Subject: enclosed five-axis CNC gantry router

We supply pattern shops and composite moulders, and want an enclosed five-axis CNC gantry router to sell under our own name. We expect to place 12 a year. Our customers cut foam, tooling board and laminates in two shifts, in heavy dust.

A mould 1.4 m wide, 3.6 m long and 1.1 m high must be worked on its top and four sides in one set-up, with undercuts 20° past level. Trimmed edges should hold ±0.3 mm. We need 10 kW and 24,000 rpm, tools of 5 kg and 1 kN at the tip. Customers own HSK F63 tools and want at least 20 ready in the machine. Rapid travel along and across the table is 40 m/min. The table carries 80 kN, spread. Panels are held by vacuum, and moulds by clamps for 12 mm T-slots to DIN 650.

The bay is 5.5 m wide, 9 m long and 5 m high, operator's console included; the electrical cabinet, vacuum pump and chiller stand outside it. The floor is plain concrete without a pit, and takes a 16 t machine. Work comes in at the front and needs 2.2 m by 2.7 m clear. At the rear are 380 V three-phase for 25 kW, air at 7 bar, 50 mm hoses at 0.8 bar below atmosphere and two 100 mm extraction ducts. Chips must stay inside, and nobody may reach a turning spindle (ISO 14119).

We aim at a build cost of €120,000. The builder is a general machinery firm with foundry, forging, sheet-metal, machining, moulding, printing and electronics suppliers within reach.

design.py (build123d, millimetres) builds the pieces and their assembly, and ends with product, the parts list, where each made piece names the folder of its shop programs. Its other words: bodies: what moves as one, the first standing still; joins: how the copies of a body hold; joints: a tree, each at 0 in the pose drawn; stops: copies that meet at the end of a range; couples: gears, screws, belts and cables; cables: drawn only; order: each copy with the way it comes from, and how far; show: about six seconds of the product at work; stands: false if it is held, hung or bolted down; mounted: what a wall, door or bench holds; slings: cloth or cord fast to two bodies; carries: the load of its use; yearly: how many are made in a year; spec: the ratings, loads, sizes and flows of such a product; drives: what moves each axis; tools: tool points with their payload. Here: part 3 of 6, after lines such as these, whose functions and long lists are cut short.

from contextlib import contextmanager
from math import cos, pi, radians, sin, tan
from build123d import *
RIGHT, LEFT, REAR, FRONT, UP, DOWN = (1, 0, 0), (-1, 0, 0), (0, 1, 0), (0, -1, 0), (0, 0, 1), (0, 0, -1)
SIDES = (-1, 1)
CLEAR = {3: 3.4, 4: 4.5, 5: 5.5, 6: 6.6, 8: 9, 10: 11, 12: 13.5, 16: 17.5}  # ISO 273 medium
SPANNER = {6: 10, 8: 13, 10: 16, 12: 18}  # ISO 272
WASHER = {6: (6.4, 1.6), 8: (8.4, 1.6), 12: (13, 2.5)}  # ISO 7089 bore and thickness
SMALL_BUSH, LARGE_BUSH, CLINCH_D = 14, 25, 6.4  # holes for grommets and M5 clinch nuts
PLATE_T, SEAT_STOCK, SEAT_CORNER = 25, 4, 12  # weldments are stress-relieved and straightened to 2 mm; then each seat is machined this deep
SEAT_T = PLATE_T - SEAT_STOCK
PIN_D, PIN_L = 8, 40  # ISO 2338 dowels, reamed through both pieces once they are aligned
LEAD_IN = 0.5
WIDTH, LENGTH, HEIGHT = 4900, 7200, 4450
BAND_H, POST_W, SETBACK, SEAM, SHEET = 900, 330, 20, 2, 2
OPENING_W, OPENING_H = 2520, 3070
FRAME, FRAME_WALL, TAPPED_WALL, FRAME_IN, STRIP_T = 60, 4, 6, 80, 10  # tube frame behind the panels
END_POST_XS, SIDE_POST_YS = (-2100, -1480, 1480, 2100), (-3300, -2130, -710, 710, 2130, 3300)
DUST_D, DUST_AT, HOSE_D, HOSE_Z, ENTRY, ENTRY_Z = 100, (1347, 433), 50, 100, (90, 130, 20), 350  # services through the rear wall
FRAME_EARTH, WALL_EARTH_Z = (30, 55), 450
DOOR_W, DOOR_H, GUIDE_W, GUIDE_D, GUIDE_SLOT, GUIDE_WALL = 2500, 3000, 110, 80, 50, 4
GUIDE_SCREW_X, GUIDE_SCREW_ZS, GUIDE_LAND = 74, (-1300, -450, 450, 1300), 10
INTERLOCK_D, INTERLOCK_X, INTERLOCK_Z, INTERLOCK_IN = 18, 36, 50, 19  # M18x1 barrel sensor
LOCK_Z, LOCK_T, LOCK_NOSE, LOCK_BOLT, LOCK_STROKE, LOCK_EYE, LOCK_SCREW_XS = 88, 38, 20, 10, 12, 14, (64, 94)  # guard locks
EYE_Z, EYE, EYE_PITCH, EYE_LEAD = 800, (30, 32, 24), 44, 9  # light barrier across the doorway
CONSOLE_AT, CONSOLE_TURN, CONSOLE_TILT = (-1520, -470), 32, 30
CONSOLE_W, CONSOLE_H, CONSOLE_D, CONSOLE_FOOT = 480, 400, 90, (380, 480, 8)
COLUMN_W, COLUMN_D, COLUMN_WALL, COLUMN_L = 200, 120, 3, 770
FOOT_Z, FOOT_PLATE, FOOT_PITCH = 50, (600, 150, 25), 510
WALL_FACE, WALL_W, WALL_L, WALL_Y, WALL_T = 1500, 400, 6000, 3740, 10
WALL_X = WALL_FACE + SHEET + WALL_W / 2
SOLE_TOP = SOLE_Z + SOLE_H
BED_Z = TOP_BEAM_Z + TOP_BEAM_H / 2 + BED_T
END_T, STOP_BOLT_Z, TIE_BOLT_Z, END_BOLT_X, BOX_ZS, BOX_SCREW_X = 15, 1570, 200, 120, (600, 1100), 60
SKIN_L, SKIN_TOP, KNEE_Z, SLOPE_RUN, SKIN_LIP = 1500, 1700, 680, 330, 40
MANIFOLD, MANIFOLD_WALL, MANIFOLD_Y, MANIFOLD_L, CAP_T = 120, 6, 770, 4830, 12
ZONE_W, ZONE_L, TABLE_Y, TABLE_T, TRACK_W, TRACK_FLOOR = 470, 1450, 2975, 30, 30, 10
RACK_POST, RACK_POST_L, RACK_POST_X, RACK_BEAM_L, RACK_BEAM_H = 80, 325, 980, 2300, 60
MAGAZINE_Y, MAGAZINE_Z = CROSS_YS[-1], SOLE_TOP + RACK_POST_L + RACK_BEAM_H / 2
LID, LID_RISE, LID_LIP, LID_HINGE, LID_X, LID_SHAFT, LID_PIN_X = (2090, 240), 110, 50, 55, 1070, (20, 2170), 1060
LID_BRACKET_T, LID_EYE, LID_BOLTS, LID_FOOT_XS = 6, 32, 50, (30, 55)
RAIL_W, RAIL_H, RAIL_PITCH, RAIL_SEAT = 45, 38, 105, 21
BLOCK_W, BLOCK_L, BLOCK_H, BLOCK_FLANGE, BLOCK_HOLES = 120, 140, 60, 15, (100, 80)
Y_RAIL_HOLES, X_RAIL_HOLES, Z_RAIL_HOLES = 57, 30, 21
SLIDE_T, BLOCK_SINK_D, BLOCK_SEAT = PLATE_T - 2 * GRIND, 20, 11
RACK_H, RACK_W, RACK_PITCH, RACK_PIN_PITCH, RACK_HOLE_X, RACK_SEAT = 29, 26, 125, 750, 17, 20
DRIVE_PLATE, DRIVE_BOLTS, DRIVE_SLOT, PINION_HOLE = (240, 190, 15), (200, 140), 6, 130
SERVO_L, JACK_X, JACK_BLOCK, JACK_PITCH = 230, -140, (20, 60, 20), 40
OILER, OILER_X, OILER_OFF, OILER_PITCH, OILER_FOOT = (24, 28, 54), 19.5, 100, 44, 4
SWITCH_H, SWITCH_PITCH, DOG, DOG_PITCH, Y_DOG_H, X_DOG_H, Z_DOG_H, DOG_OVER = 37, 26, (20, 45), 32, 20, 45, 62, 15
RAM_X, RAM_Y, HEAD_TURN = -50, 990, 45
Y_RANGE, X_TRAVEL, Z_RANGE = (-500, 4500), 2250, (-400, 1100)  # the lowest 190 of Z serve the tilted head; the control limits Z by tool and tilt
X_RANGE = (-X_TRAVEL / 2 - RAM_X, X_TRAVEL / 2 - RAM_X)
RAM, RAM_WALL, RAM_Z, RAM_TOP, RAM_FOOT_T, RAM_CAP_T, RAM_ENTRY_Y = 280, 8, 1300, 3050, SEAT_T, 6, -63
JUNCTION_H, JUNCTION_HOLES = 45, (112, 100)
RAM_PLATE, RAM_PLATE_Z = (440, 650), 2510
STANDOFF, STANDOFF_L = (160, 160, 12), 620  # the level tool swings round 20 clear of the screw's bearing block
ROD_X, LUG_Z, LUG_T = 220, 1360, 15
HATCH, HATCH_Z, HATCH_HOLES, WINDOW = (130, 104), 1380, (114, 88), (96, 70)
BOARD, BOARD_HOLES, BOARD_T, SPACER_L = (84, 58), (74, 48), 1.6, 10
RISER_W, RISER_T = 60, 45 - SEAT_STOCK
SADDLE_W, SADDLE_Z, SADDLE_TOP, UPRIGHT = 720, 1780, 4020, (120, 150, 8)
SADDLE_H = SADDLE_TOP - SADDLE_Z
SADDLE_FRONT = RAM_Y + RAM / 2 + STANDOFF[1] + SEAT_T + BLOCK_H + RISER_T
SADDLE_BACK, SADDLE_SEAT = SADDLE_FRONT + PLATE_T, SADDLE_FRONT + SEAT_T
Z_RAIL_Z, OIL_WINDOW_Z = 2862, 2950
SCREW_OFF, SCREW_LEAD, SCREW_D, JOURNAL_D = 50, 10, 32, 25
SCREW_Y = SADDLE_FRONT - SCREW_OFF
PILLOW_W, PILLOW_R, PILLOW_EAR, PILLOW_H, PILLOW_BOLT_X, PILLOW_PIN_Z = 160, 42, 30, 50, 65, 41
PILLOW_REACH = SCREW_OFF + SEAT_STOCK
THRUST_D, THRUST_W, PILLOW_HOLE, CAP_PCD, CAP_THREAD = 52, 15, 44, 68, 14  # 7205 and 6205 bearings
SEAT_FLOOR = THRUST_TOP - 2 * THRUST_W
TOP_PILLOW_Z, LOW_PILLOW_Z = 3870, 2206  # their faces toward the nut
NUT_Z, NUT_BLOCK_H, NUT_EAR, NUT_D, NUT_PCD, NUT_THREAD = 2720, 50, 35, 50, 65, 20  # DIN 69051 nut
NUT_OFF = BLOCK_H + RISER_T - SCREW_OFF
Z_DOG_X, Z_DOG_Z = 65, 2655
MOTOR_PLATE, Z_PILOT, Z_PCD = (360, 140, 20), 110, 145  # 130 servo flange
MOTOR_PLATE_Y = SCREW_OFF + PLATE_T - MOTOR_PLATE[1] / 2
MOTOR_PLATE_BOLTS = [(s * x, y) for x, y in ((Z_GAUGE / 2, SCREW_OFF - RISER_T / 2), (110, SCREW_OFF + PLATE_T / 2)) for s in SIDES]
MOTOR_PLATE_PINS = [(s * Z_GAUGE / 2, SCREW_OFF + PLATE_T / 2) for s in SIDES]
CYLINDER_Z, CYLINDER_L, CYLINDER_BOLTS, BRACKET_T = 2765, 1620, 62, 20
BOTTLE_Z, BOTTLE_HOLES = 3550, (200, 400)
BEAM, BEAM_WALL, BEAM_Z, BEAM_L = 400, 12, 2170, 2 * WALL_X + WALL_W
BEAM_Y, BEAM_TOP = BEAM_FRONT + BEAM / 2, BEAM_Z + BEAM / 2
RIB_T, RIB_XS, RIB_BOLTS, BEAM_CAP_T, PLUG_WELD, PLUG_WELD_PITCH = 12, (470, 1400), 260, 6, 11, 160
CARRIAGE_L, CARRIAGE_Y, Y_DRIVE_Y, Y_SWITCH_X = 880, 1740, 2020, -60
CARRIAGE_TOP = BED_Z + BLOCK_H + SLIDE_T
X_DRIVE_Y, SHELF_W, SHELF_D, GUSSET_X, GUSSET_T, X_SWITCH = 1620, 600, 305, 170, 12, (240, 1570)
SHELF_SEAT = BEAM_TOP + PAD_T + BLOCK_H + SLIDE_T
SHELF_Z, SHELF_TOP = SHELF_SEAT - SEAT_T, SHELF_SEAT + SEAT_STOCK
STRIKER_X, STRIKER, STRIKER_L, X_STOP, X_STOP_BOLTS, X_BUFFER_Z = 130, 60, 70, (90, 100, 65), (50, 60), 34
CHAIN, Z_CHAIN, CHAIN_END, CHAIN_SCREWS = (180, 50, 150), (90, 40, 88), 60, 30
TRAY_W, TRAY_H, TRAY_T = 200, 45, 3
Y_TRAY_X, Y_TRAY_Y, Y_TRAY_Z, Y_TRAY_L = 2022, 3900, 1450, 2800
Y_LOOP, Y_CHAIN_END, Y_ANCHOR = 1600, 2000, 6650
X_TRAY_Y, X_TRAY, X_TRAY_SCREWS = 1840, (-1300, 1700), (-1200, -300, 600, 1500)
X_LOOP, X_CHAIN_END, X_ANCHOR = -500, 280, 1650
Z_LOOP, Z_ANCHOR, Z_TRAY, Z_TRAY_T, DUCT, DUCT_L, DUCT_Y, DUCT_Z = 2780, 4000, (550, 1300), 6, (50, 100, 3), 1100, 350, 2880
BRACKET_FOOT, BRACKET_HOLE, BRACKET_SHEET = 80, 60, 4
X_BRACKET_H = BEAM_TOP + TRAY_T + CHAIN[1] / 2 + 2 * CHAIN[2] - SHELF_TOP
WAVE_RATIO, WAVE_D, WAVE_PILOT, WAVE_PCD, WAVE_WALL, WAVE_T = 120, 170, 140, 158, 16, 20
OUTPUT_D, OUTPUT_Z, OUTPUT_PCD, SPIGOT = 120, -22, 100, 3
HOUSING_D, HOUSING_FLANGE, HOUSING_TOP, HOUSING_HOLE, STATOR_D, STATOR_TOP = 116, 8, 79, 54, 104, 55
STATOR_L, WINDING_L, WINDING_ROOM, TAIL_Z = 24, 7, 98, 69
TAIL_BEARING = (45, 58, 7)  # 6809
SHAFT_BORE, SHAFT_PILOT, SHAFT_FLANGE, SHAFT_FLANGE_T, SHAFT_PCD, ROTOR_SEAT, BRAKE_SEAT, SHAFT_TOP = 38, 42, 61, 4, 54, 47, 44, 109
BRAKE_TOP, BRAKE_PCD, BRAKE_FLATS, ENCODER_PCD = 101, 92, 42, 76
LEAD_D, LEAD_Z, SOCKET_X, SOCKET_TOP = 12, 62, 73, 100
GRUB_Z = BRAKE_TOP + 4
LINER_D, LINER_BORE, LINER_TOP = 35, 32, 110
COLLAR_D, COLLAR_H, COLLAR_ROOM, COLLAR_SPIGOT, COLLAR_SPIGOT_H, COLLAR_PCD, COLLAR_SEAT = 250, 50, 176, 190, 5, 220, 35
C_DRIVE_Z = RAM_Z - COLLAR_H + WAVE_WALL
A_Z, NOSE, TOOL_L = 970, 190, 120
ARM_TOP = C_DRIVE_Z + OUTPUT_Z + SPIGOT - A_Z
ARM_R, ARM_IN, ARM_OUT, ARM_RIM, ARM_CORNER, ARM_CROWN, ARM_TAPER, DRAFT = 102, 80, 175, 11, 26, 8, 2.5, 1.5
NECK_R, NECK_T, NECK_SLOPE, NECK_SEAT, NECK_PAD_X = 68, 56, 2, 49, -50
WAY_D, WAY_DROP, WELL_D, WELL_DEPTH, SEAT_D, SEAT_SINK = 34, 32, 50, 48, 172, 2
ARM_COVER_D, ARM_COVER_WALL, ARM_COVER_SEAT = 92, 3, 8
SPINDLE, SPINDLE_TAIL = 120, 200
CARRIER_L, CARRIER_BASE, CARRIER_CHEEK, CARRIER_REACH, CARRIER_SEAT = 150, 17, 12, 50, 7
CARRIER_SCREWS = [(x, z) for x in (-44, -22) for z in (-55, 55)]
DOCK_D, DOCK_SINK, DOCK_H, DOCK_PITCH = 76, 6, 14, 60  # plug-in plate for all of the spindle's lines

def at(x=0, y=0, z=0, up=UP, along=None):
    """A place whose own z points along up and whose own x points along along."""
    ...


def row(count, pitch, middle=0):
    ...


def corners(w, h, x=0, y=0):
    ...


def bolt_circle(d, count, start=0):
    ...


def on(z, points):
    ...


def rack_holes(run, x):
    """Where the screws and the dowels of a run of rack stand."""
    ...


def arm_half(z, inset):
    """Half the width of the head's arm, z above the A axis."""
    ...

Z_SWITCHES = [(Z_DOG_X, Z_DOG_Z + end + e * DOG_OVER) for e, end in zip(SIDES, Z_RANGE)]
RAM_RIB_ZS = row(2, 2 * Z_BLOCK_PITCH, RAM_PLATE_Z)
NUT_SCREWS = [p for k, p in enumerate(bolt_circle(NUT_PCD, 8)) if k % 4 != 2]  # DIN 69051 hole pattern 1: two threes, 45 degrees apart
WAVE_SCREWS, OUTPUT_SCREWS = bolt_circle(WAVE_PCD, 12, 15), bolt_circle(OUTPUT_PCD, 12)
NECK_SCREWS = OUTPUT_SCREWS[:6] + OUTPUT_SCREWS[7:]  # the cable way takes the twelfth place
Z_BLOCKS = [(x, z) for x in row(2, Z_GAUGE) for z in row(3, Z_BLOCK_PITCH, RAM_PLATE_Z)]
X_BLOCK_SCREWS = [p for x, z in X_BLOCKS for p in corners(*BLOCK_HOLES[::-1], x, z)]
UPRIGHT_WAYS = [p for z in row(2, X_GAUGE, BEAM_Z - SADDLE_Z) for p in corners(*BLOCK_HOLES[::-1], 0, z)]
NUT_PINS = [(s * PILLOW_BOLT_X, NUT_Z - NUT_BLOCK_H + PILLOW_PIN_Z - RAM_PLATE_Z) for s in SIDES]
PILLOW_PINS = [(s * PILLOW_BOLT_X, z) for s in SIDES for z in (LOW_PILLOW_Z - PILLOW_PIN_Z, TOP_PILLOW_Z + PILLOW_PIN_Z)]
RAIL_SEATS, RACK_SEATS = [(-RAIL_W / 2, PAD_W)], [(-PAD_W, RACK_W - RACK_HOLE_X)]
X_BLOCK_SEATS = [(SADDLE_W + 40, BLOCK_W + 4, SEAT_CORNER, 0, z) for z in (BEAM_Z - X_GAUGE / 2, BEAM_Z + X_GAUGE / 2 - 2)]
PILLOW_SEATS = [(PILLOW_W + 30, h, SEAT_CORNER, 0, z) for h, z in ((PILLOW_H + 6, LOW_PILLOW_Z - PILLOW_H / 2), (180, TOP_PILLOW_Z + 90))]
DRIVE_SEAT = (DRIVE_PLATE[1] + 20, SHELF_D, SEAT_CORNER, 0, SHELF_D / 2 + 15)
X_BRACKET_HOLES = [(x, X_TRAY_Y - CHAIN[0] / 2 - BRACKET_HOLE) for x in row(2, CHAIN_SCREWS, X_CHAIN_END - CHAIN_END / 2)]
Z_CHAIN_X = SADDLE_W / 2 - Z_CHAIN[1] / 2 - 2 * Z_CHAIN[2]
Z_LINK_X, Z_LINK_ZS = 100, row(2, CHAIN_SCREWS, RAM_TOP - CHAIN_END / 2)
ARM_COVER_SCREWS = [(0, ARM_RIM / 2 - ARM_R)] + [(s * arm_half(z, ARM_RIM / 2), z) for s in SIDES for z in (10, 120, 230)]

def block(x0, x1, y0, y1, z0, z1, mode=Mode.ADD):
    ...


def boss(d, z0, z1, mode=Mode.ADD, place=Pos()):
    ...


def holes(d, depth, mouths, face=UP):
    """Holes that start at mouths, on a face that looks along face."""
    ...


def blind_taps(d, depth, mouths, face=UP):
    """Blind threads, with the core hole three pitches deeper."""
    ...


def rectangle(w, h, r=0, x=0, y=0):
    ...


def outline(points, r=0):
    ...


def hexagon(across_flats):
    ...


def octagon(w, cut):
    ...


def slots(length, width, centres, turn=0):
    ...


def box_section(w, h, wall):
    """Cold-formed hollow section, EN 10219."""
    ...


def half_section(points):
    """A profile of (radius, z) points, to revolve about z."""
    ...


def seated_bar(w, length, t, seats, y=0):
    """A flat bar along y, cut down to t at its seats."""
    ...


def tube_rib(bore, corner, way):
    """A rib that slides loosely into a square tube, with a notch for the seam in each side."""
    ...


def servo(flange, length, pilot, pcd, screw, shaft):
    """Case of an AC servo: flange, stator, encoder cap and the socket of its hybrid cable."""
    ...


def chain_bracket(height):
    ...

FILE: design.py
def make_x_chain_bracket():
    with BuildPart() as part:
        chain_bracket(X_BRACKET_H)
    return part.part


def make_z_chain_link():
    with BuildPart() as part:
        extrude(rectangle(Z_CHAIN_X - Z_LINK_X + 30, CHAIN_END - 6, 5), BRACKET_SHEET)
        holes(CLEAR[6], BRACKET_SHEET, on(BRACKET_SHEET, corners(Z_CHAIN_X - Z_LINK_X, CHAIN_SCREWS)))
    return part.part


def make_cable_duct():
    with BuildPart() as part:
        extrude(box_section(*DUCT), DUCT_L)
    return part.part


# Saddle

def saddle_outline(stock=0):
    """The saddle's plate; stock lies on its top edge, where the motor plate stands."""
    with BuildSketch(mode=Mode.PRIVATE) as sketch:
        add(rectangle(SADDLE_W, SADDLE_H + stock, y=SADDLE_Z + (SADDLE_H + stock) / 2))
        add(slots(500, 170, [(0, OIL_WINDOW_Z)], 90), mode=Mode.SUBTRACT)  # reaches the nut block's screws
    return sketch.sketch


def make_saddle_plate():
    with BuildPart() as part:
        extrude(saddle_outline(), PLATE_T)
        for z, seats in ((0, X_BLOCK_SEATS), (SEAT_T, PILLOW_SEATS)):
            for seat in seats:
                extrude(Plane.XY.offset(z) * rectangle(*seat), SEAT_STOCK, mode=Mode.SUBTRACT)
        holes(CLEAR[12], PLATE_T, on(PLATE_T, X_BLOCK_SCREWS))
        holes(CLEAR[12], PLATE_T, [(s * PILLOW_BOLT_X, z, PLATE_T) for s in SIDES for z in (LOW_PILLOW_Z - PILLOW_H / 2, TOP_PILLOW_Z + PILLOW_H / 2)])
        holes(PIN_D, PLATE_T, on(PLATE_T, PILLOW_PINS))
        holes(8, PLATE_T, on(PLATE_T, corners(*BOTTLE_HOLES, 0, BOTTLE_Z)))
        blind_taps(4, 10, [(x, v, PLATE_T) for x, z in Z_SWITCHES for v in row(2, SWITCH_PITCH, z)])
        blind_taps(10, 20, [(x, SADDLE_TOP, PLATE_T / 2) for x, _ in MOTOR_PLATE_BOLTS[2:]], REAR)
        holes(PIN_D, PIN_L / 2 + 5, [(x, SADDLE_TOP, PLATE_T / 2) for x, _ in MOTOR_PLATE_PINS], REAR)
    return part.part


def make_rail_riser():
    with BuildPart() as part:
        seated_bar(RISER_W, SADDLE_H, RISER_T, RAIL_SEATS, SADDLE_H / 2)
        blind_taps(12, 20, [(0, z - SADDLE_Z, RISER_T) for z in row(Z_RAIL_HOLES, RAIL_PITCH, Z_RAIL_Z)])
        blind_taps(10, 20, [(0, SADDLE_H, RISER_T / 2)], REAR)
    return part.part


def make_saddle_upright():
    with BuildPart() as part:
        extrude(box_section(*UPRIGHT), SADDLE_H)
        holes(BLOCK_SINK_D, UPRIGHT[1], [(x, UPRIGHT[1] / 2, z) for x, z in UPRIGHT_WAYS], REAR)  # ways for the screws of the X blocks
    return part.part


def make_drive_shelf():
    with BuildPart() as part:
        drive = X_DRIVE_Y - SADDLE_BACK
        extrude(rectangle(SHELF_W, SHELF_D, y=SHELF_D / 2), PLATE_T)
        fillet(part.edges().filter_by(Axis.Z).group_by(Axis.Y)[-1], 15)
        extrude(Plane.XY.offset(SEAT_T) * rectangle(*DRIVE_SEAT), SEAT_STOCK, mode=Mode.SUBTRACT)
        holes(PINION_HOLE, SEAT_T, [(0, drive, SEAT_T)])
        holes(12, SEAT_T, on(SEAT_T, corners(*DRIVE_BOLTS[::-1], 0, drive)))
        holes(8, SEAT_T, [(x, drive + JACK_X, SEAT_T) for x in row(2, JACK_PITCH)])
        holes(6, PLATE_T, [(x, y - SADDLE_BACK, PLATE_T) for x, y in X_BRACKET_HOLES])
        blind_taps(4, 10, [(x, X_SWITCH[1] - SADDLE_BACK, 0) for x in row(2, SWITCH_PITCH, X_SWITCH[0])], DOWN)
        blind_taps(5, 10, [(x, drive + OILER_X, 0) for x in row(2, OILER_PITCH, OILER_OFF)], DOWN)
    return part.part


def make_saddle_gusset():
    with BuildPart() as part:
        extrude(outline([(20, 0), (SHELF_D - 20, 0), (SHELF_D - 20, 40), (30, 1400), (0, 1400), (0, 20)]), GUSSET_T)
    return part.part


def make_striker():
    with BuildPart() as part:
        extrude(rectangle(STRIKER, STRIKER), STRIKER_L)
    return part.part


def make_cylinder_bracket():
    with BuildPart() as part:
        back = SADDLE_FRONT - UPRIGHT[1] - RAM_Y
        extrude(outline([(-45, -45), (45, -45), (SADDLE_W / 2 - ROD_X - 15, back - 40), (SADDLE_W / 2 - ROD_X - 15, back), (-45, back)]), BRACKET_T)
        Hole(26)
        holes(8, BRACKET_T, on(BRACKET_T, corners(CYLINDER_BOLTS, CYLINDER_BOLTS)))
    return part.part


def make_balance_cylinder():
    with BuildPart() as part:
        extrude(rectangle(80, 80, 6), 14)
        boss(60, 14, CYLINDER_L)
        boss(50.1, 35, CYLINDER_L - 35, Mode.SUBTRACT)
        holes(25.1, 35, [(0, 0, 35)])
        holes(CLEAR[8], 14, on(14, corners(CYLINDER_BOLTS, CYLINDER_BOLTS)))
    return part.part


def make_balance_rod():
    with BuildPart() as part:
        piston = CYLINDER_Z + 50 - Z_RANGE[0] - LUG_Z
        boss(25, 45, piston)
        boss(50, piston, piston + 30)
        block(-16, 16, -16, 16, -18, 48)
        block(-16, 16, -LUG_T / 2 - 0.1, LUG_T / 2 + 0.1, -18, 32, Mode.SUBTRACT)
        holes(12.2, 32, [(0, 16, 0)], REAR)
    return part.part


def make_nitrogen_bottle():
    with BuildPart() as part:
        boss(170, -300, 300, place=at(0, 0, 95, REAR))
        fillet(part.edges().filter_by(GeomType.CIRCLE), 70)
        boss(36, 300, 340, place=at(0, 0, 95, REAR))
        for y in row(2, BOTTLE_HOLES[1]):
            block(-115, 115, y - 20, y + 20, 0, 6)
            block(-40, 40, y - 20, y + 20, 6, 30)
        holes(CLEAR[8], 6, on(6, corners(*BOTTLE_HOLES)))
    return part.part


def pillow_outline(reach, ear):
    """A round-nosed block whose foot lies reach from its bore, with an ear at each side."""
    half = PILLOW_W / 2
    with BuildSketch(mode=Mode.PRIVATE) as sketch:
        Circle(PILLOW_R)
        Rectangle(2 * PILLOW_R, reach, align=(Align.CENTER, Align.MIN))
        with Locations((0, reach - ear / 2)):
            Rectangle(PILLOW_W, ear)
        fillet([v for v in sketch.vertices() if abs(v.Y - reach + ear) < 0.01 and abs(v.X) < half - 1], 12)
    return sketch.sketch


def make_bearing_block():
    with BuildPart() as part:
        extrude(pillow_outline(PILLOW_REACH, PILLOW_EAR), PILLOW_H)
        r = THRUST_D / 2
        revolve(half_section([(0, 0), (PILLOW_HOLE / 2, 0), (PILLOW_HOLE / 2, SEAT_FLOOR), (r, SEAT_FLOOR), (r, PILLOW_H - LEAD_IN), (r + LEAD_IN, PILLOW_H), (0, PILLOW_H)]), mode=Mode.SUBTRACT)
        holes(12, PILLOW_EAR, [(s * PILLOW_BOLT_X, PILLOW_REACH, PILLOW_H / 2) for s in SIDES], REAR)
        holes(PIN_D, PILLOW_EAR, [(s * PILLOW_BOLT_X, PILLOW_REACH, PILLOW_PIN_Z) for s in SIDES], REAR)
        blind_taps(6, 14, on(PILLOW_H, bolt_circle(CAP_PCD, 4, 45)))
    return part.part


def make_bearing_cap():
    with BuildPart() as part:
        boss(2 * PILLOW_R + 3, 0, 6)
        Hole(PILLOW_HOLE / 2)
        holes(CLEAR[6], 6, on(6, bolt_circle(CAP_PCD, 4, 45)))
    return part.part


def make_nut_block():
    with BuildPart() as part:
        extrude(pillow_outline(NUT_OFF, NUT_EAR), NUT_BLOCK_H)
        r = NUT_D / 2
        revolve(half_section([(0, 0), (r, 0), (r, NUT_BLOCK_H - LEAD_IN), (r + LEAD_IN, NUT_BLOCK_H), (0, NUT_BLOCK_H)]), mode=Mode.SUBTRACT)
        holes(CLEAR[12], NUT_EAR, [(s * PILLOW_BOLT_X, NUT_OFF, NUT_BLOCK_H / 2) for s in SIDES], REAR)
        holes(PIN_D, NUT_EAR, [(s * PILLOW_BOLT_X, NUT_OFF, PILLOW_PIN_Z) for s in SIDES], REAR)
        blind_taps(8, NUT_THREAD, on(NUT_BLOCK_H, NUT_SCREWS))
    return part.part


def make_ball_screw():
    with BuildPart() as part:
        low = LOW_PILLOW_Z - TOP_PILLOW_Z - SEAT_FLOOR - 2
        boss(SCREW_D, low, SEAT_FLOOR)
        boss(JOURNAL_D + 0.01, low - THRUST_W - 2, PILLOW_H - 1)
        boss(JOURNAL_D, PILLOW_H - 1, PILLOW_H + 24)
        boss(20, PILLOW_H + 24, PILLOW_H + 58)
        chamfer(part.edges().group_by(Axis.Z)[0] + part.edges().group_by(Axis.Z)[-1], 1)
    return part.part


def make_ball_nut():
    with BuildPart() as part:
        boss(NUT_D - 0.04, -78, 0)
        boss(80, 0, 14)
        Hole(SCREW_D / 2 + 0.05)
        holes(CLEAR[8], 14, on(14, NUT_SCREWS))
    return part.part


def ring(bore, outside, z0, z1):
    revolve(half_section([(bore / 2, z0), (outside / 2, z0), (outside / 2, z1), (bore / 2, z1)]))


def make_thrust_inner_ring():
    with BuildPart() as part:
        ring(JOURNAL_D, 37, 0, 2 * THRUST_W)
    return part.part


def make_thrust_outer_ring():
    with BuildPart() as part:
        ring(37.1, THRUST_D, 0, 2 * THRUST_W)
    return part.part


def make_steady_inner_ring():
    with BuildPart() as part:
        ring(JOURNAL_D, 37, 0, THRUST_W)
        ring(37, 44, 4, THRUST_W - 4)
    return part.part


def make_steady_outer_ring():
    with BuildPart() as part:
        ring(37.1, THRUST_D, 0, THRUST_W)
        boss(44.1, 3.95, THRUST_W - 3.95, Mode.SUBTRACT)
    return part.part


def make_screw_locknut():
    with BuildPart() as part:
        boss(35, 0, 8)
        extrude(Plane.XY.offset(8) * hexagon(36), 12)
        Hole(JOURNAL_D / 2)
    return part.part


def make_ring_buffer():
    with BuildPart() as part:
        revolve(half_section([(17, 10), (PILLOW_HOLE / 2, 10), (PILLOW_HOLE / 2, 0), (25, 0), (24, -30), (17, -30)]))
    return part.part


def make_coupling():
    with BuildPart() as part:
        revolve(half_section([(10, 0), (28, 0), (28, 22), (24, 22), (24, 42), (28, 42), (28, 64), (11, 64), (11, 32), (10, 32)]))
    return part.part


def make_motor_plate():
    with BuildPart() as part:
        w, depth, t = MOTOR_PLATE
        extrude(rectangle(w, depth, y=MOTOR_PLATE_Y), t)
        Hole(Z_PILOT / 2)
        chamfer(part.edges().filter_by(GeomType.CIRCLE).sort_by(Axis.Z)[-1], LEAD_IN)
        holes(8, t, on(t, bolt_circle(Z_PCD, 4, 45)))
        holes(CLEAR[10], t, on(t, MOTOR_PLATE_BOLTS))
        holes(PIN_D, t, on(t, MOTOR_PLATE_PINS))
    return part.part


def make_z_servo_case():
    with BuildPart() as part:
        servo(130, SERVO_L, Z_PILOT, Z_PCD, 8, 22)
    return part.part


def make_z_servo_rotor():
    with BuildPart() as part:
        boss(22, -55, 30)
        boss(65, 30, 170)
    return part.part


# Ram

def make_ram_tube():
    with BuildPart() as part:
        foot = RAM_Z + RAM_FOOT_T
        extrude(box_section(RAM, RAM, RAM_WALL), RAM_TOP - foot)
        extrude(Plane.XZ.offset(RAM / 2) * rectangle(*WINDOW, 8, y=HATCH_Z - foot), -RAM_WALL, mode=Mode.SUBTRACT)
        holes(4, RAM_WALL, [(x, -RAM / 2, z) for x, z in corners(*HATCH_HOLES, 0, HATCH_Z - foot)], FRONT)
        holes(6, RAM_WALL, [(Z_LINK_X, -RAM / 2, z - foot) for z in Z_LINK_ZS], FRONT)
        holes(PLUG_WELD, RAM, [(RAM / 2, y, z + RIB_T / 2 - foot) for z in RAM_RIB_ZS for y in row(2, PLUG_WELD_PITCH)], RIGHT)  # plug welds of the ribs
    return part.part


def make_ram_rib():
    with BuildPart() as part:
        tube_rib(RAM - 2 * RAM_WALL, 20, 170)
    return part.part


def make_ram_standoff():
    with BuildPart() as part:
        extrude(box_section(*STANDOFF), STANDOFF_L / 2, both=True)
    return part.part


def make_ram_plate():
    with BuildPart() as part:
        extrude(rectangle(*RAM_PLATE, 12), SEAT_T)
        holes(CLEAR[12], SEAT_T, [p for x, z in Z_BLOCKS for p in on(SEAT_T, corners(*BLOCK_HOLES, x, z - RAM_PLATE_Z))])
        holes(12, SEAT_T, [(s * PILLOW_BOLT_X, NUT_Z - NUT_BLOCK_H / 2 - RAM_PLATE_Z, SEAT_T) for s in SIDES])
        holes(PIN_D, SEAT_T, on(SEAT_T, NUT_PINS))
        holes(6, SEAT_T, [(x, Z_DOG_Z - RAM_PLATE_Z, SEAT_T) for x in row(2, DOG_PITCH, Z_DOG_X)])
    return part.part


def make_ram_foot():
    with BuildPart() as part:
        extrude(rectangle(RAM, RAM, 2 * RAM_WALL), RAM_FOOT_T)
        Hole(COLLAR_SPIGOT / 2)
        chamfer(part.faces().sort_by(Axis.Z)[-1].inner_wires()[0].edges(), LEAD_IN)
        holes(10, RAM_FOOT_T, on(RAM_FOOT_T, bolt_circle(COLLAR_PCD, 8, 22.5)))
    return part.part


def make_ram_cap():
    with BuildPart() as part:
        extrude(rectangle(RAM - RAM_WALL, RAM - RAM_WALL, 12), RAM_CAP_T)
        extrude(rectangle(*ENTRY, y=RAM_ENTRY_Y), RAM_CAP_T, mode=Mode.SUBTRACT)  # cable way
        holes(6, RAM_CAP_T, on(RAM_CAP_T, corners(*JUNCTION_HOLES, 0, RAM_ENTRY_Y)))
    return part.part


def make_ram_junction():
    with BuildPart() as part:
        w, length, r = ENTRY
        extrude(rectangle(JUNCTION_HOLES[0] + 18, length + 12, 6), 3)
        extrude(rectangle(w, length, r), JUNCTION_H)
        holes(CLEAR[6], 3, on(3, corners(*JUNCTION_HOLES)))
    return part.part


def make_rod_lug():
    with BuildPart() as part:
        root = RAM / 2 - ROD_X
        extrude(outline([(root, -32), (22, -20), (22, 20), (root, 32)]), LUG_T)
        fillet(part.edges().filter_by(Axis.Z).group_by(Axis.X)[-1], 15)
        Hole(6.1)
    return part.part


def make_hatch():
    with BuildPart() as part:
        extrude(rectangle(*HATCH, 8), SHEET)
        holes(CLEAR[4], SHEET, on(SHEET, corners(*HATCH_HOLES)))
        holes(CLEAR[3], SHEET, on(SHEET, corners(*BOARD_HOLES)))
    return part.part


def make_board_spacer():
    with BuildPart() as part:
        extrude(hexagon(5.5), SPACER_L)
        Hole(1.5)
    return part.part


def make_sensor_board():
    with BuildPart() as part:
        extrude(rectangle(*BOARD), BOARD_T)
        holes(3.2, BOARD_T, on(BOARD_T, corners(*BOARD_HOLES)))
    return part.part


# Rotary drives

def make_wave_case():
    with BuildPart() as part:
        r = OUTPUT_D / 2
        revolve(half_section([(r + 0.05, -WAVE_WALL), (WAVE_PILOT / 2 - 0.02, -WAVE_WALL), (WAVE_PILOT / 2 - 0.02, 0), (WAVE_D / 2, 0), (WAVE_D / 2, WAVE_T),
                              (STATOR_D / 2 - 0.02, WAVE_T), (STATOR_D / 2 - 0.02, WAVE_T + 2.5), (30.05, WAVE_T + 2.5), (30.05, 10), (r + 0.05, 10)]))
        holes(CLEAR[6], WAVE_T, on(WAVE_T, WAVE_SCREWS))
    return part.part


def make_wave_output():
    with BuildPart() as part:
        revolve(half_section([(LINER_D / 2, OUTPUT_Z), (OUTPUT_D / 2 - 0.5, OUTPUT_Z), (OUTPUT_D / 2 - 0.02, OUTPUT_Z + 0.5), (OUTPUT_D / 2 - 0.02, 9.9), (30.1, 9.9), (30.1, 0), (LINER_D / 2, 0)]))
        holes(6, 16, on(OUTPUT_Z, OUTPUT_SCREWS), DOWN)
    return part.part


def make_wave_generator():
    with BuildPart() as part:
        ring(SHAFT_BORE, 60, 0.5, WAVE_T + SPIGOT)
        holes(SHAFT_PILOT + 0.03, SPIGOT + 0.5, [(0, 0, WAVE_T + SPIGOT)])
        holes(3, 9, on(WAVE_T + SPIGOT, bolt_circle(SHAFT_PCD, 4)))
    return part.part


def shaft_profile():
    """Outside of the rotor shaft, from the encoder end to the wave generator."""
    flange, seat = WAVE_T + SPIGOT, TAIL_BEARING[0] / 2 + 0.005
    step = TAIL_Z + TAIL_BEARING[2] + 1
    return [(BRAKE_SEAT / 2 - LEAD_IN, SHAFT_TOP), (BRAKE_SEAT / 2, SHAFT_TOP - LEAD_IN), (BRAKE_SEAT / 2, step + LEAD_IN), (seat, step), (seat, TAIL_Z),
            (ROTOR_SEAT / 2, TAIL_Z), (ROTOR_SEAT / 2, flange + SHAFT_FLANGE_T), (SHAFT_FLANGE / 2, flange + SHAFT_FLANGE_T), (SHAFT_FLANGE / 2, flange),
            (SHAFT_PILOT / 2, flange), (SHAFT_PILOT / 2, WAVE_T + LEAD_IN), (SHAFT_PILOT / 2 - LEAD_IN, WAVE_T)]


def make_rotor_shaft():
    with BuildPart() as part:
        revolve(half_section(shaft_profile() + [(SHAFT_BORE / 2, WAVE_T), (SHAFT_BORE / 2, SHAFT_TOP)]))
        holes(CLEAR[3], SHAFT_FLANGE_T, on(WAVE_T + SPIGOT, bolt_circle(SHAFT_PCD, 4)), DOWN)
        for s in SIDES:
            block(-BRAKE_SEAT / 2, BRAKE_SEAT / 2, s * BRAKE_FLATS / 2, s * BRAKE_SEAT, HOUSING_TOP, SHAFT_TOP, Mode.SUBTRACT)  # flats that drive the brake's hub
    return part.part


def housing_bore():
    """Stator seat with its shoulder, room for the end winding and its leads, and bearing seat, from the open end."""
    r, room, seat, floor = STATOR_D / 2, WINDING_ROOM / 2, TAIL_BEARING[1] / 2, TAIL_Z + TAIL_BEARING[2]
    return [(r + LEAD_IN, WAVE_T), (r, WAVE_T + LEAD_IN), (r, STATOR_TOP), (room, STATOR_TOP), (room, TAIL_Z), (seat + LEAD_IN, TAIL_Z), (seat, TAIL_Z + LEAD_IN),
            (seat, floor), (HOUSING_HOLE / 2, floor), (HOUSING_HOLE / 2, HOUSING_TOP)]

def housing_rim():
    flange = WAVE_T + HOUSING_FLANGE
    return [(HOUSING_D / 2 - 1, HOUSING_TOP), (HOUSING_D / 2, HOUSING_TOP - 1), (HOUSING_D / 2, flange), (WAVE_D / 2, flange), (WAVE_D / 2, WAVE_T)]


def make_motor_housing():
    with BuildPart() as part:
        revolve(half_section(housing_bore() + housing_rim()))
        holes(LEAD_D, 12, [(HOUSING_D / 2, 0, LEAD_Z)], RIGHT)  # M12x1.5 for the socket; the leads leave the end winding through it
        holes(CLEAR[6], HOUSING_FLANGE, on(WAVE_T + HOUSING_FLANGE, WAVE_SCREWS))
        holes(4, HOUSING_TOP - TAIL_Z, on(HOUSING_TOP, bolt_circle(BRAKE_PCD, 3)))
    return part.part


def make_motor_socket():
    with BuildPart() as part:
        block(HOUSING_D / 2, SOCKET_X + 13, -13, 13, LEAD_Z - 13, LEAD_Z + 13)
        boss(LEAD_D, -8, 0, place=at(HOUSING_D / 2, 0, LEAD_Z, RIGHT))
        boss(23, LEAD_Z, SOCKET_TOP, place=Pos(SOCKET_X, 0))
        holes(8, 20, [(HOUSING_D / 2 - 8, 0, LEAD_Z)], LEFT)
    return part.part


def make_tail_inner_ring():
    with BuildPart() as part:
        ring(TAIL_BEARING[0], 51, TAIL_Z, TAIL_Z + TAIL_BEARING[2])
        ring(TAIL_BEARING[0], 54, TAIL_Z + 2, TAIL_Z + 5)  # the row of balls, drawn as a rim
    return part.part


def make_tail_outer_ring():
    with BuildPart() as part:
        ring(51.1, TAIL_BEARING[1], TAIL_Z, TAIL_Z + TAIL_BEARING[2])
        boss(54.1, TAIL_Z + 1.95, TAIL_Z + 5.05, Mode.SUBTRACT)  # raceway
    return part.part


def make_head_stator():
    with BuildPart() as part:
        ring(63, STATOR_D - 0.06, STATOR_TOP - STATOR_L, STATOR_TOP)
        ring(66, WINDING_ROOM - 4, STATOR_TOP - STATOR_L - WINDING_L, STATOR_TOP + WINDING_L)  # potted end windings
    return part.part


def make_head_rotor():
    with BuildPart() as part:
        ring(ROTOR_SEAT + 0.06, 62, STATOR_TOP - STATOR_L, STATOR_TOP)
    return part.part


def make_head_brake():
    with BuildPart() as part:
        ring(52, STATOR_D, HOUSING_TOP, BRAKE_TOP)
        boss(81, HOUSING_TOP + 3.8, HOUSING_TOP + 8.2, Mode.SUBTRACT)
        holes(CLEAR[4], BRAKE_TOP - HOUSING_TOP, on(BRAKE_TOP, bolt_circle(BRAKE_PCD, 3)))
        holes(3, 8, on(BRAKE_TOP, bolt_circle(ENCODER_PCD, 3, 60)))
    return part.part


def make_brake_disc():
    with BuildPart() as part:
        ring(BRAKE_SEAT + 0.06, 51, HOUSING_TOP, BRAKE_TOP + 1)
        for s in SIDES:
            block(-8, 8, s * (BRAKE_FLATS / 2 + 0.03), s * (BRAKE_SEAT / 2 + 1), HOUSING_TOP, BRAKE_TOP + 1)
        ring(51, 80, HOUSING_TOP + 4, HOUSING_TOP + 8)
    return part.part


def make_encoder_head():
    with BuildPart() as part:
        ring(60.5, 84, BRAKE_TOP, BRAKE_TOP + 5)
        block(32, 41, -8, 8, BRAKE_TOP + 5, BRAKE_TOP + 11)  # keyed socket
        holes(CLEAR[3], 5, on(BRAKE_TOP + 5, bolt_circle(ENCODER_PCD, 3, 60)))
    return part.part


def make_encoder_ring():
    with BuildPart() as part:
        ring(BRAKE_SEAT + 0.06, 60, BRAKE_TOP + 1, BRAKE_TOP + 7)
        holes(3, 60, [(0, 30, GRUB_Z)], REAR)
    return part.part


def liner_profile():
    free, seat = LINER_D / 2 - 0.1, LINER_D / 2 + 0.04
    return [(free, LINER_TOP), (free, OUTPUT_Z + 21), (seat, OUTPUT_Z + 20), (seat, OUTPUT_Z)]


def make_cable_liner():
    with BuildPart() as part:
        revolve(half_section(liner_profile() + [(LINER_BORE / 2, OUTPUT_Z), (LINER_BORE / 2, LINER_TOP)]))
    return part.part


def make_liner_bush():
    with BuildPart() as part:
        ring(LINER_BORE - 2, LINER_D + 3, LINER_TOP, LINER_TOP + 2)
        ring(LINER_BORE - 2, LINER_BORE, LINER_TOP - 10, LINER_TOP)
        fillet(part.faces().sort_by(Axis.Z)[-1].inner_wires()[0].edges(), 3)
    return part.part


# Head

def collar_bore():
    top = COLLAR_H + COLLAR_SPIGOT_H
    return [(COLLAR_ROOM / 2 + 1, top), (COLLAR_ROOM / 2, top - 1), (COLLAR_ROOM / 2, WAVE_WALL), (WAVE_PILOT / 2 + LEAD_IN, WAVE_WALL), (WAVE_PILOT / 2, WAVE_WALL - LEAD_IN), (WAVE_PILOT / 2, 0)]


def collar_rim():
    top, spigot = COLLAR_H + COLLAR_SPIGOT_H, COLLAR_SPIGOT / 2 - 0.03
    return [(spigot - 1, top), (spigot, top - 1), (spigot, COLLAR_H), (COLLAR_D / 2, COLLAR_H), (COLLAR_D / 2, 5), (COLLAR_D / 2 - 5, 0)]


def make_head_collar():
    with BuildPart() as part:
        revolve(half_section(collar_bore() + collar_rim()[::-1]))
        holes(6, WAVE_WALL, on(WAVE_WALL, WAVE_SCREWS))
        holes(CLEAR[10], COLLAR_H, on(0, bolt_circle(COLLAR_PCD, 8, 22.5)), DOWN)
        holes(18, COLLAR_H - COLLAR_SEAT, on(0, bolt_circle(COLLAR_PCD, 8, 22.5)), DOWN)
    return part.part


def arm_section(x, inset, crown=0):
    """The arm across the A axis: round about the axis, and tapering to rounded shoulders at the top."""
    r, top = ARM_R - inset, ARM_TOP + crown - inset
    y, z, half = r * cos(radians(ARM_TAPER)), r * sin(radians(ARM_TAPER)), arm_half(top, inset)
    with BuildSketch(Plane.YZ.offset(x), mode=Mode.PRIVATE) as sketch:
        with BuildLine():
            FilletPolyline((y, z), (half, top), (-half, top), (-y, z), radius=max(ARM_CORNER - inset, 12))
            ThreePointArc((-y, z), (0, -r), (y, z))
        make_face()
    return sketch.sketch


def arm_room(mouth):
    """The cored room of the A drive, from x = -mouth to its floor."""
    with BuildPart(mode=Mode.PRIVATE) as room:
        loft([arm_section(-x, ARM_RIM + (ARM_OUT - x) * tan(radians(DRAFT))) for x in (mouth, ARM_IN + WAVE_WALL + SEAT_SINK)], ruled=True)
        fillet(room.faces().sort_by(Axis.X)[-1].edges(), 4)
    return room.part


def arm_casting(stock=0):
    """The arm's outside, drawn from the sand along x from its cover face; stock lies on the faces that are machined."""
    slope = tan(radians(DRAFT))
    with BuildPart(mode=Mode.PRIVATE) as neck:
        with BuildSketch(Plane.XY.offset(ARM_TOP + ARM_CROWN)):
            with BuildLine():
                touch = (NECK_R * sin(radians(DRAFT)), NECK_R * cos(radians(DRAFT)))
                root = touch[1] + (ARM_OUT + stock + touch[0]) * slope
                Polyline(touch, (-ARM_OUT - stock, root), (-ARM_OUT - stock, -root), (touch[0], -touch[1]))
                ThreePointArc((touch[0], -touch[1]), (NECK_R, 0), touch)
            make_face()
        extrude(amount=2 * NECK_T, dir=DOWN)
        split(bisect_by=Plane(Pos(0, 0, ARM_TOP - NECK_T) * Rot(0, -NECK_SLOPE, 0)))
        fillet([e for e in neck.faces().sort_by(Axis.Z)[0].edges() if e.center().X > 1 - ARM_OUT], 10)
    with BuildPart(mode=Mode.PRIVATE) as casting:
        loft([arm_section(-x, (ARM_OUT - x) * slope, ARM_CROWN) for x in (ARM_OUT + stock, ARM_IN)], ruled=True)
        fillet(casting.faces().sort_by(Axis.X)[-1].edges(), 8)
        add(neck.part)
        split(bisect_by=Plane(Pos(NECK_R, 0, ARM_TOP + stock / 2) * Rot(0, 1 if stock else 0, 0)), keep=Keep.BOTTOM)
        root = casting.edges().filter_by_position(Axis.X, -ARM_IN - 0.01, -ARM_IN + 0.01).filter_by_position(Axis.Z, ARM_TOP / 2, ARM_TOP - 20)
        fillet(root.filter_by_position(Axis.Y, -NECK_R - 6, NECK_R + 6), 3)
    return casting.part


def make_head_arm():
    with BuildPart() as part:
        add(arm_casting())
        add(arm_room(ARM_OUT + 1), mode=Mode.SUBTRACT)
        r, seat = WAVE_PILOT / 2, ARM_IN + WAVE_WALL
        revolve(outline([(1 - ARM_IN, 0), (1 - ARM_IN, r), (LEAD_IN - seat, r), (-seat, r + LEAD_IN), (-seat, 0)]), Axis.X, mode=Mode.SUBTRACT)
        holes(SEAT_D, SEAT_SINK, [(-seat - SEAT_SINK, 0, 0)], LEFT)
        holes(6, WAVE_WALL, [(-seat, y, z) for y, z in WAVE_SCREWS], LEFT)
        blind_taps(4, 10, [(-ARM_OUT, y, z) for y, z in ARM_COVER_SCREWS], LEFT)
        holes(OUTPUT_D, SPIGOT, [(0, 0, ARM_TOP)])
        holes(WELL_D, WELL_DEPTH, [(0, 0, ARM_TOP)])
        holes(WAY_D, ARM_OUT, [(-ARM_OUT, 0, ARM_TOP - WAY_DROP)], LEFT)
        holes(CLEAR[6], NECK_T + 5, on(ARM_TOP, NECK_SCREWS))
        block(NECK_PAD_X, NECK_R, -ARM_R, ARM_R, ARM_TOP - 2 * NECK_T, ARM_TOP - SPIGOT - NECK_SEAT, Mode.SUBTRACT)  # seat of the screw heads
    return part.part


def make_arm_cover():
    with BuildPart() as part:
        rows = [(0, 0), (34, 2), (66, 8), (84, 18), (ARM_COVER_D, 32)]
        loft([arm_section(-x, inset) for x, inset in rows])
        with BuildPart(mode=Mode.SUBTRACT):
            loft([arm_section(-min(x, ARM_COVER_D - ARM_COVER_WALL), inset + ARM_COVER_WALL + x / 40) for x, inset in [(-1, 0)] + rows[1:3] + [(82, 18), rows[4]]])
            holes(15, ARM_COVER_D + 1, [(1, y, z) for y, z in ARM_COVER_SCREWS], RIGHT)
        holes(CLEAR[4], ARM_COVER_SEAT, [(0, y, z) for y, z in ARM_COVER_SCREWS], RIGHT)
        for y, z in ARM_COVER_SCREWS:
            scallop = slots(21, 9, [(y + 6 * (y > 0) - 6 * (y < 0), z - 6 * (y == 0))], 0 if y else 90)
            extrude(Plane.YZ.offset(-ARM_COVER_SEAT) * scallop, -ARM_COVER_D, mode=Mode.SUBTRACT)
    return part.part


def make_spindle_carrier():
    with BuildPart() as part:
        back, half = -SPINDLE / 2 - CARRIER_BASE, SPINDLE / 2 + CARRIER_CHEEK
        extrude(Plane.YZ.offset(back) * rectangle(2 * half, CARRIER_L, 6), CARRIER_BASE + CARRIER_REACH)
        block(-SPINDLE / 2, 0, -SPINDLE / 2, SPINDLE / 2, -CARRIER_L / 2, CARRIER_L / 2, Mode.SUBTRACT)
        holes(OUTPUT_D, SPIGOT, [(back, 0, 0)], LEFT)
        chamfer(part.faces().sort_by(Axis.X)[0].inner_wires()[0].edges(), LEAD_IN)
        holes(LINER_BORE, CARRIER_BASE, [(back, 0, 0)], LEFT)
        holes(DOCK_D, DOCK_SINK, [(-SPINDLE / 2, 0, 0)], RIGHT)
        holes(4, CARRIER_BASE, [(-SPINDLE / 2, 0, z) for z in row(2, DOCK_PITCH)], RIGHT)
        mouths = [(-SPINDLE / 2, y, z) for y, z in OUTPUT_SCREWS]
        holes(CLEAR[6], CARRIER_BASE, mouths, RIGHT)
        holes(11, CARRIER_SEAT, mouths, RIGHT)
        holes(CLEAR[8], 2 * half, [(x, half, z) for x, z in CARRIER_SCREWS], REAR)
    return part.part


def make_spindle_dock():
    with BuildPart() as part:
        boss(DOCK_D - 0.1, -DOCK_SINK, DOCK_H)
        chamfer(part.edges().group_by(Axis.Z)[-1], 2)
        mouths = [(0, y, DOCK_H) for y in row(2, DOCK_PITCH)]
        holes(CLEAR[4], DOCK_H + DOCK_SINK, mouths)
        holes(8, DOCK_H, mouths)
    return part.part


def make_spindle_body():
    with BuildPart() as part:
        extrude(Plane.XY.offset(-120) * octagon(SPINDLE - 0.04, 8), SPINDLE_TAIL + 120)
        chamfer(part.edges().group_by(Axis.Z)[-1], 5)
        revolve(half_section([(0, -120), (56, -120), (56, -135), (48, -138), (48, 8 - NOSE), (42, 3 - NOSE), (0, 3 - NOSE)]))
        boss(64.1, -NOSE, 140.1, Mode.SUBTRACT)
        holes(DOCK_D + 0.4, DOCK_H, [(-SPINDLE / 2, 0, 0)], LEFT)  # its contacts and ports mate as it goes into the carrier
        for side in SIDES:
            holes(8, 16, [(x, side * SPINDLE / 2, z) for x, z in CARRIER_SCREWS], (0, side, 0))
    return part.part


def make_spindle_shaft():
    with BuildPart() as part:
        boss(64, -NOSE, 140)
        holes(38, 27, [(0, 0, -NOSE)], DOWN)  # HSK F63 socket, its 1:10 taper drawn straight
    return part.part


def make_tool_holder():
    with BuildPart() as part:
        revolve(half_section([(14, 25), (18.5, 25), (19.01, 24), (19.01, 0),
                              (31.5, 0), (31.5, -14), (28, -16), (28, -20), (31.5, -22), (31.5, -26), (26.5, -26), (26.5, -40), (20, -42), (20, -48),
                              (25, -48), (25, -68), (21, -72), (8, -72), (8, -35), (0, -35), (0, 3), (14, 3)]))
    return part.part


def make_cutter():
    with BuildPart() as part:
        boss(16.02, -TOOL_L, -35)
        fillet(part.edges().group_by(Axis.Z)[0], 7.9)
        for s in SIDES:
            block(0, s * 9, s * 2, s * 9, -TOOL_L, -80, Mode.SUBTRACT)  # two straight flutes
    return part.part


# Standard fasteners

def bush(hole, bore):
    revolve(half_section([(bore / 2, -8), (hole / 2 - 1, -8), (hole / 2, -6), (hole / 2, 0), (hole / 2 + 2, 0), (hole / 2 + 2, 2), (bore / 2, 2)]))


def make_small_grommet():
    with BuildPart() as part:
        bush(SMALL_BUSH, 10.5)
    return part.part


def make_large_grommet():
    with BuildPart() as part:
        bush(LARGE_BUSH, 16.5)
    return part.part


def make_strain_relief():
    with BuildPart() as part:
        ring(30, WAY_D, -20, 0)
    return part.part


def make_cable_entry():
    with BuildPart() as part:
        w, h, r = ENTRY
        extrude(rectangle(w + 6, h + 6, r + 3), 2)
        extrude(rectangle(w, h, r), -8)
        extrude(rectangle(w - 6, h - 6, r - 3), 8, both=True, mode=Mode.SUBTRACT)
    return part.part


def make_clinch_nut():
    with BuildPart() as part:
        boss(8.7, 0, 2)
        boss(CLINCH_D, -0.9, 0)
        Hole(2.5)
    return part.part


def make_foot_nut():
    with BuildPart() as part:
        extrude(hexagon(36), 21.5)
        Hole(12)
    return part.part


def make_fastener(standard):
    kind, size = standard.split()
    d, length = (*map(float, size.lstrip("M").split("x")), 0)[:2]
    with BuildPart() as part:
        if kind == "ISO7040":
            extrude(hexagon(SPANNER[d]), 0.9 * d)
            boss(0.9 * SPANNER[d], 0.9 * d, 1.2 * d)
            Hole(d / 2)
        elif kind == "ISO4035":
            extrude(hexagon(SPANNER[d]), d / 2)
            Hole(d / 2)
        elif kind == "ISO4026":
            boss(d, -length, 0)
            extrude(hexagon(d / 2), -0.7 * d, mode=Mode.SUBTRACT)
        elif kind == "ISO7089":
            ring(WASHER[d][0], 2 * d, 0, WASHER[d][1])
        elif kind == "ISO2338":
            boss(d, 0, length)
            chamfer(part.edges().filter_by(GeomType.CIRCLE), d / 10)
        else:
            boss(d, -length, 0)
            if kind == "ISO4762":
                boss({3: 5.5, 4: 7, 5: 8.5, 6: 10, 8: 13, 10: 16, 12: 18, 16: 24}[d], 0, d)
                extrude(Plane.XY.offset(d) * hexagon(0.8 * d), -0.55 * d, mode=Mode.SUBTRACT)
            elif kind == "ISO10642":
                revolve(half_section([(0, 0), (1.12 * d, 0), (d / 2, -0.62 * d), (0, -0.62 * d)]))
                extrude(hexagon(2 * d / 3), -0.45 * d, mode=Mode.SUBTRACT)
            elif kind.startswith("ISO7380"):
                r = {4: 3.8, 5: 4.75, 6: 5.25, 8: 7, 10: 8.75}[d]
                revolve(half_section([(0, 0), (r, 0), (r, 0.15 * d), (0.42 * d, 0.55 * d), (0, 0.55 * d)]))
                if kind == "ISO7380-2":
                    boss(13.6, 0, 1.2)
                extrude(Plane.XY.offset(0.55 * d) * hexagon(0.62 * d), -0.33 * d, mode=Mode.SUBTRACT)
            else:
                extrude(hexagon(SPANNER[d]), {8: 5.3, 12: 7.5}[d])
    return part.part


# Layout: where each copy lies, what carries it, what joins it and how it goes in

PLACES, BODIES, FASTENERS, JOINS, JOINTS, COUPLES, DRIVES, BENCHES = {}, {"frame": []}, {}, [], [], [], [], [[]]
FASTENER_NAMES = {"ISO4762": "Cap screw", "ISO7380": "Button screw", "ISO4017": "Hex bolt", "ISO7380-2": "Flange screw", "ISO4026": "Set screw",
                  "ISO7040": "Lock nut", "ISO4035": "Thin nut", "ISO7089": "Washer", "ISO2338": "Dowel", "ISO10642": "Countersunk screw"}


def heading(place, way):
    return tuple(round(v, 6) + 0 for v in (place * Pos(way)).position - place.position)


def spot(place, *point):
    return [round(v, 3) for v in (place * Pos(*point)).position]


def stand(name, body, place):
    PLACES.setdefault(name, []).append(place)
    BODIES.setdefault(body, []).append(f"{name}-{len(PLACES[name])}")
    return BODIES[body][-1]


def way_in(way, travel, detour):
    return {"path": [[travel * v for v in way], detour]} if detour else {"from": way, "travel": travel}


def fit(name, body, places, way=UP, travel=100, detour=None):
    """Copies of a piece at places; each comes from way, and before that from detour, in its own axes."""
    names, steps = [], {}
    for place in places:
        names.append(stand(name, body, place))
        steps.setdefault((heading(place, way), detour and heading(place, detour)), []).append(names[-1])
    for (direction, first), batch in steps.items():
        BENCHES[-1].append({"put": batch, **way_in(direction, travel, first)})
    return names


def fit_unit(parts, place, way=UP, travel=100):
    """The parts of one bought unit, each as (piece, body) or (piece, body, its place in the unit), in one step."""
    names = [stand(name, body, place * own[0] if own else place) for name, body, *own in parts]
    BENCHES[-1].append({"put": names, "from": heading(place, way), "travel": travel})
    return names


def fasten(standard, body, places, mouths, face=UP, sunk=0, detour=None):
    """Standard fasteners at the mouths of each of places; sunk is how deep they lie between flanges or in a counterbore."""
    kind, size = standard.split()
    name = f"{FASTENER_NAMES[kind]} {size}"
    FASTENERS[name] = standard
    return fit(name, body, [p * at(*m, up=face) for p in places for m in mouths], travel=int(size.partition("x")[2] or 15) + 5 + sunk, detour=detour)


def join(these, those, how="weld"):
    JOINS.extend([a, b, how] for a in these for b in those)


def join_each(these, those, how="weld"):
    """Joins these in equal shares to those."""
    JOINS.extend([a, those[k * len(those) // len(these)], how] for k, a in enumerate(these))


def dowel(body, places, mouths, seats, face=UP, sunk=0):
    """Dowels that end flush at mouths, pressed in equal shares into seats."""
    tips = [tuple(Vector(m) - Vector(face) * PIN_L) for m in mouths]
    join_each(fasten(f"ISO2338 {PIN_D}x{PIN_L}", body, places, tips, face, sunk), seats, "press")


@contextmanager
def built_aside(name, way=UP, travel=300, detour=None):
    BENCHES.append([])
    yield
    steps = BENCHES.pop()
    BENCHES[-1] += [{"group": name, "steps": steps}, {"put": ["@" + name], **way_in(way, travel, detour)}]


def axis(name, kind, carrier, body, place, limits=None, **more):
    JOINTS.append({"name": name, "type": kind, "on": carrier, "moves": body, "at": spot(place), "axis": heading(place, UP), **({"range": limits} if limits else {}), **more})


def geared(body, carrier, place, drive, ratio, between):
    """A shaft that follows a joint through a bought reducer, rack set or ball screw."""
    axis(body, "hinge", carrier, body, place)
    COUPLES.append({"follows": body, "drive": drive, "ratio": ratio, "between": between, "unit": True})


def copies(name, piece):
    return [Part(piece.wrapped.Moved(place.wrapped)) for place in PLACES[name]]


def every(*names):
    return [f"{name}-{k + 1}" for name in names for k in range(len(PLACES[name]))]


FLOOR = Pos()
WALLS = {s: at(s * WALL_X, WALL_Y, along=(s, 0, 0)) for s in SIDES}
RAIL_BEDS = ("Rail bed start", "Rail bed", "Rail bed end")
WALL_ENDS = {(s, e): at(s * WALL_X, WALL_Y + e * (WALL_L / 2 + END_T), 0, (0, e, 0), (-e, 0, 0)) for s in SIDES for e in SIDES}
SKINS = {s: [at(s * WALL_FACE, y, along=(s, 0, 0)) for y in row(4, SKIN_L, WALL_Y)] for s in SIDES}
Y_DRIVES = {s: at(s * WALL_X, Y_DRIVE_Y, CARRIAGE_TOP, along=(s, 0, 0)) for s in SIDES}
X_DRIVE = at(RAM_X, X_DRIVE_Y, SHELF_SEAT, along=REAR)
Y_OILERS = {s: at(s * (WALL_X + OILER_X), Y_DRIVE_Y - OILER_OFF, CARRIAGE_TOP - SLIDE_T, DOWN) for s in SIDES}
X_OILER = at(RAM_X + OILER_OFF, X_DRIVE_Y + OILER_X, SHELF_Z, DOWN, REAR)
VALVES = [at(x, MANIFOLD_Y + MANIFOLD_L + CAP_T, SOLE_TOP + MANIFOLD / 2, REAR) for x in row(4, ZONE_W)]
LID_AXIS = at(0, MAGAZINE_Y + RACK_POST / 2 + LID_HINGE, MAGAZINE_Z, RIGHT)
LID_DRIVE = LID_AXIS * Pos(0, 0, LID_X + LID_BRACKET_T)
SCREW = at(RAM_X, SCREW_Y)
HATCH_PLACE = at(RAM_X, RAM_Y - RAM / 2, HATCH_Z, FRONT)
C_DRIVE = at(RAM_X, RAM_Y, C_DRIVE_Z)
HEAD = Pos(RAM_X, RAM_Y, A_Z) * Rot(0, 0, HEAD_TURN)
A_DRIVE = HEAD * at(-ARM_IN - WAVE_WALL, up=LEFT)
CONSOLE = Pos(*CONSOLE_AT) * Rot(0, 0, CONSOLE_TURN)
COLUMN = CONSOLE * Pos(0, 20, CONSOLE_FOOT[2])
CASE = COLUMN * Pos(0, 0, COLUMN_L) * Rot(90 - CONSOLE_TILT, 0, 0) * Pos(0, 40)
Y_CHAIN_AT = at(Y_TRAY_X, Y_LOOP, Y_TRAY_Z + TRAY_T, along=REAR)
X_CHAIN_AT = at(X_LOOP, X_TRAY_Y, BEAM_TOP + TRAY_T)
Z_CHAIN_AT = at(RAM_X + SADDLE_W / 2, RAM_Y - RAM / 2 + Z_CHAIN[0] / 2, Z_LOOP, LEFT, UP)
HAND = {-1: "left", 1: "right"}
FACES = {"front": at(), "rear": at(0, LENGTH, along=LEFT), **{HAND[s]: at(s * WIDTH / 2, LENGTH / 2, along=(0, s, 0)) for s in SIDES}}
WALL_EARTH = WALL_ENDS[1, 1] * Pos(0, WALL_EARTH_Z)
FRAME_EARTHS = {name: FACES[name] * Pos(x, FRAME_IN + FRAME, STRIP_T) * Pos(*FRAME_EARTH)
                for name, x in zip(FACES, (END_POST_XS[-1], END_POST_XS[1], SIDE_POST_YS[0], SIDE_POST_YS[-1]))}
DUCT_UNIONS = [at(s * DUST_AT[0], LENGTH - SETBACK - SHEET, DUST_AT[1], FRONT) for s in SIDES]
HOSE_UNIONS = [at(x, LENGTH - SETBACK - SHEET, HOSE_Z, FRONT) for m in row(2, OPENING_W / 2) for x in row(2, ZONE_W, m)]
INTERLOCK = at(DOOR_W / 2 + INTERLOCK_X, SETBACK, INTERLOCK_Z, REAR)
LOCKS = {s: at(s * (DOOR_W / 2 + INTERLOCK_X), SETBACK + SHEET, LOCK_Z, REAR, (s, 0, 0)) for s in SIDES}
EYES = {s: at(s * (DOOR_W / 2 + GUIDE_SCREW_X), SETBACK - GUIDE_D, EYE_Z, FRONT, (s, 0, 0)) for s in SIDES}

axis("Y", "slide", "frame", "bridge", at(0, CARRIAGE_Y, BED_Z, REAR), Y_RANGE)
axis("X", "slide", "bridge", "saddle", at(RAM_X, SADDLE_BACK, BEAM_Z, RIGHT), X_RANGE)
axis("Z", "slide", "saddle", "ram", SCREW * Pos(0, 0, NUT_Z), Z_RANGE)
axis("C", "hinge", "ram", "arm", C_DRIVE, (-360 - HEAD_TURN, 360 - HEAD_TURN))
axis("A", "hinge", "arm", "carrier", A_DRIVE, (-120, 120))
axis("spindle", "hinge", "carrier", "tool", HEAD)


def fit_feet(plates):
    studs = [p * Pos(x, 0) for p in plates for x in row(2, FOOT_PITCH)]
    fit("Levelling foot", "frame", [p * Pos(0, 0, -FOOT_Z) for p in studs], DOWN)
    fit("Foot nut", "frame", [p * Pos(0, 0, FOOT_PLATE[2]) for p in studs], UP, 50)


def fit_rails(name, body, places, count):
    fit(name, body, places)
    fasten("ISO4762 M12x35", body, places, [(0, y, RAIL_SEAT) for y in row(count, RAIL_PITCH)])


def fit_racks(name, body, places, run, seats):
    screws, pins = rack_holes(run, RACK_HOLE_X)
    fit(name, body, places)
    fasten("ISO4762 M8x35", body, places, on(RACK_SEAT, screws))
    dowel(body, places, on(RACK_H, pins), seats)


def fit_blocks(body, places, way, travel):
    """Blocks run onto their rails from one end, the farthest first; the slide is then screwed to them from its own side."""
    for place in sorted(places, key=lambda p: p.position.dot(Vector(heading(p, way)))):
        fit("Guide block", body, [place], way, travel)


def fit_oiler(body, place):
    fit("Rack oiler", body, [place])
    fasten("ISO4762 M5x12", body, [place], [(0, y, OILER_FOOT) for y in row(2, OILER_PITCH)])


def fit_switches(body, places):
    fit("Limit switch", body, places, UP, 20)
    fasten("ISO4762 M4x20", body, places, [(0, y, 12) for y in row(2, SWITCH_PITCH)])


def fit_dogs(name, body, places, height):
    fit(name, body, places)
    fasten(f"ISO4762 M6x{(height + 10) // 5 * 5}", body, places, [(0, y, height) for y in row(2, DOG_PITCH)])


def fit_earth(place):
    fit("Earth lug", "frame", [place], UP, 20)
    fasten("ISO7380 M6x10", "frame", [place], [(0, 0, WASHER[6][1])])
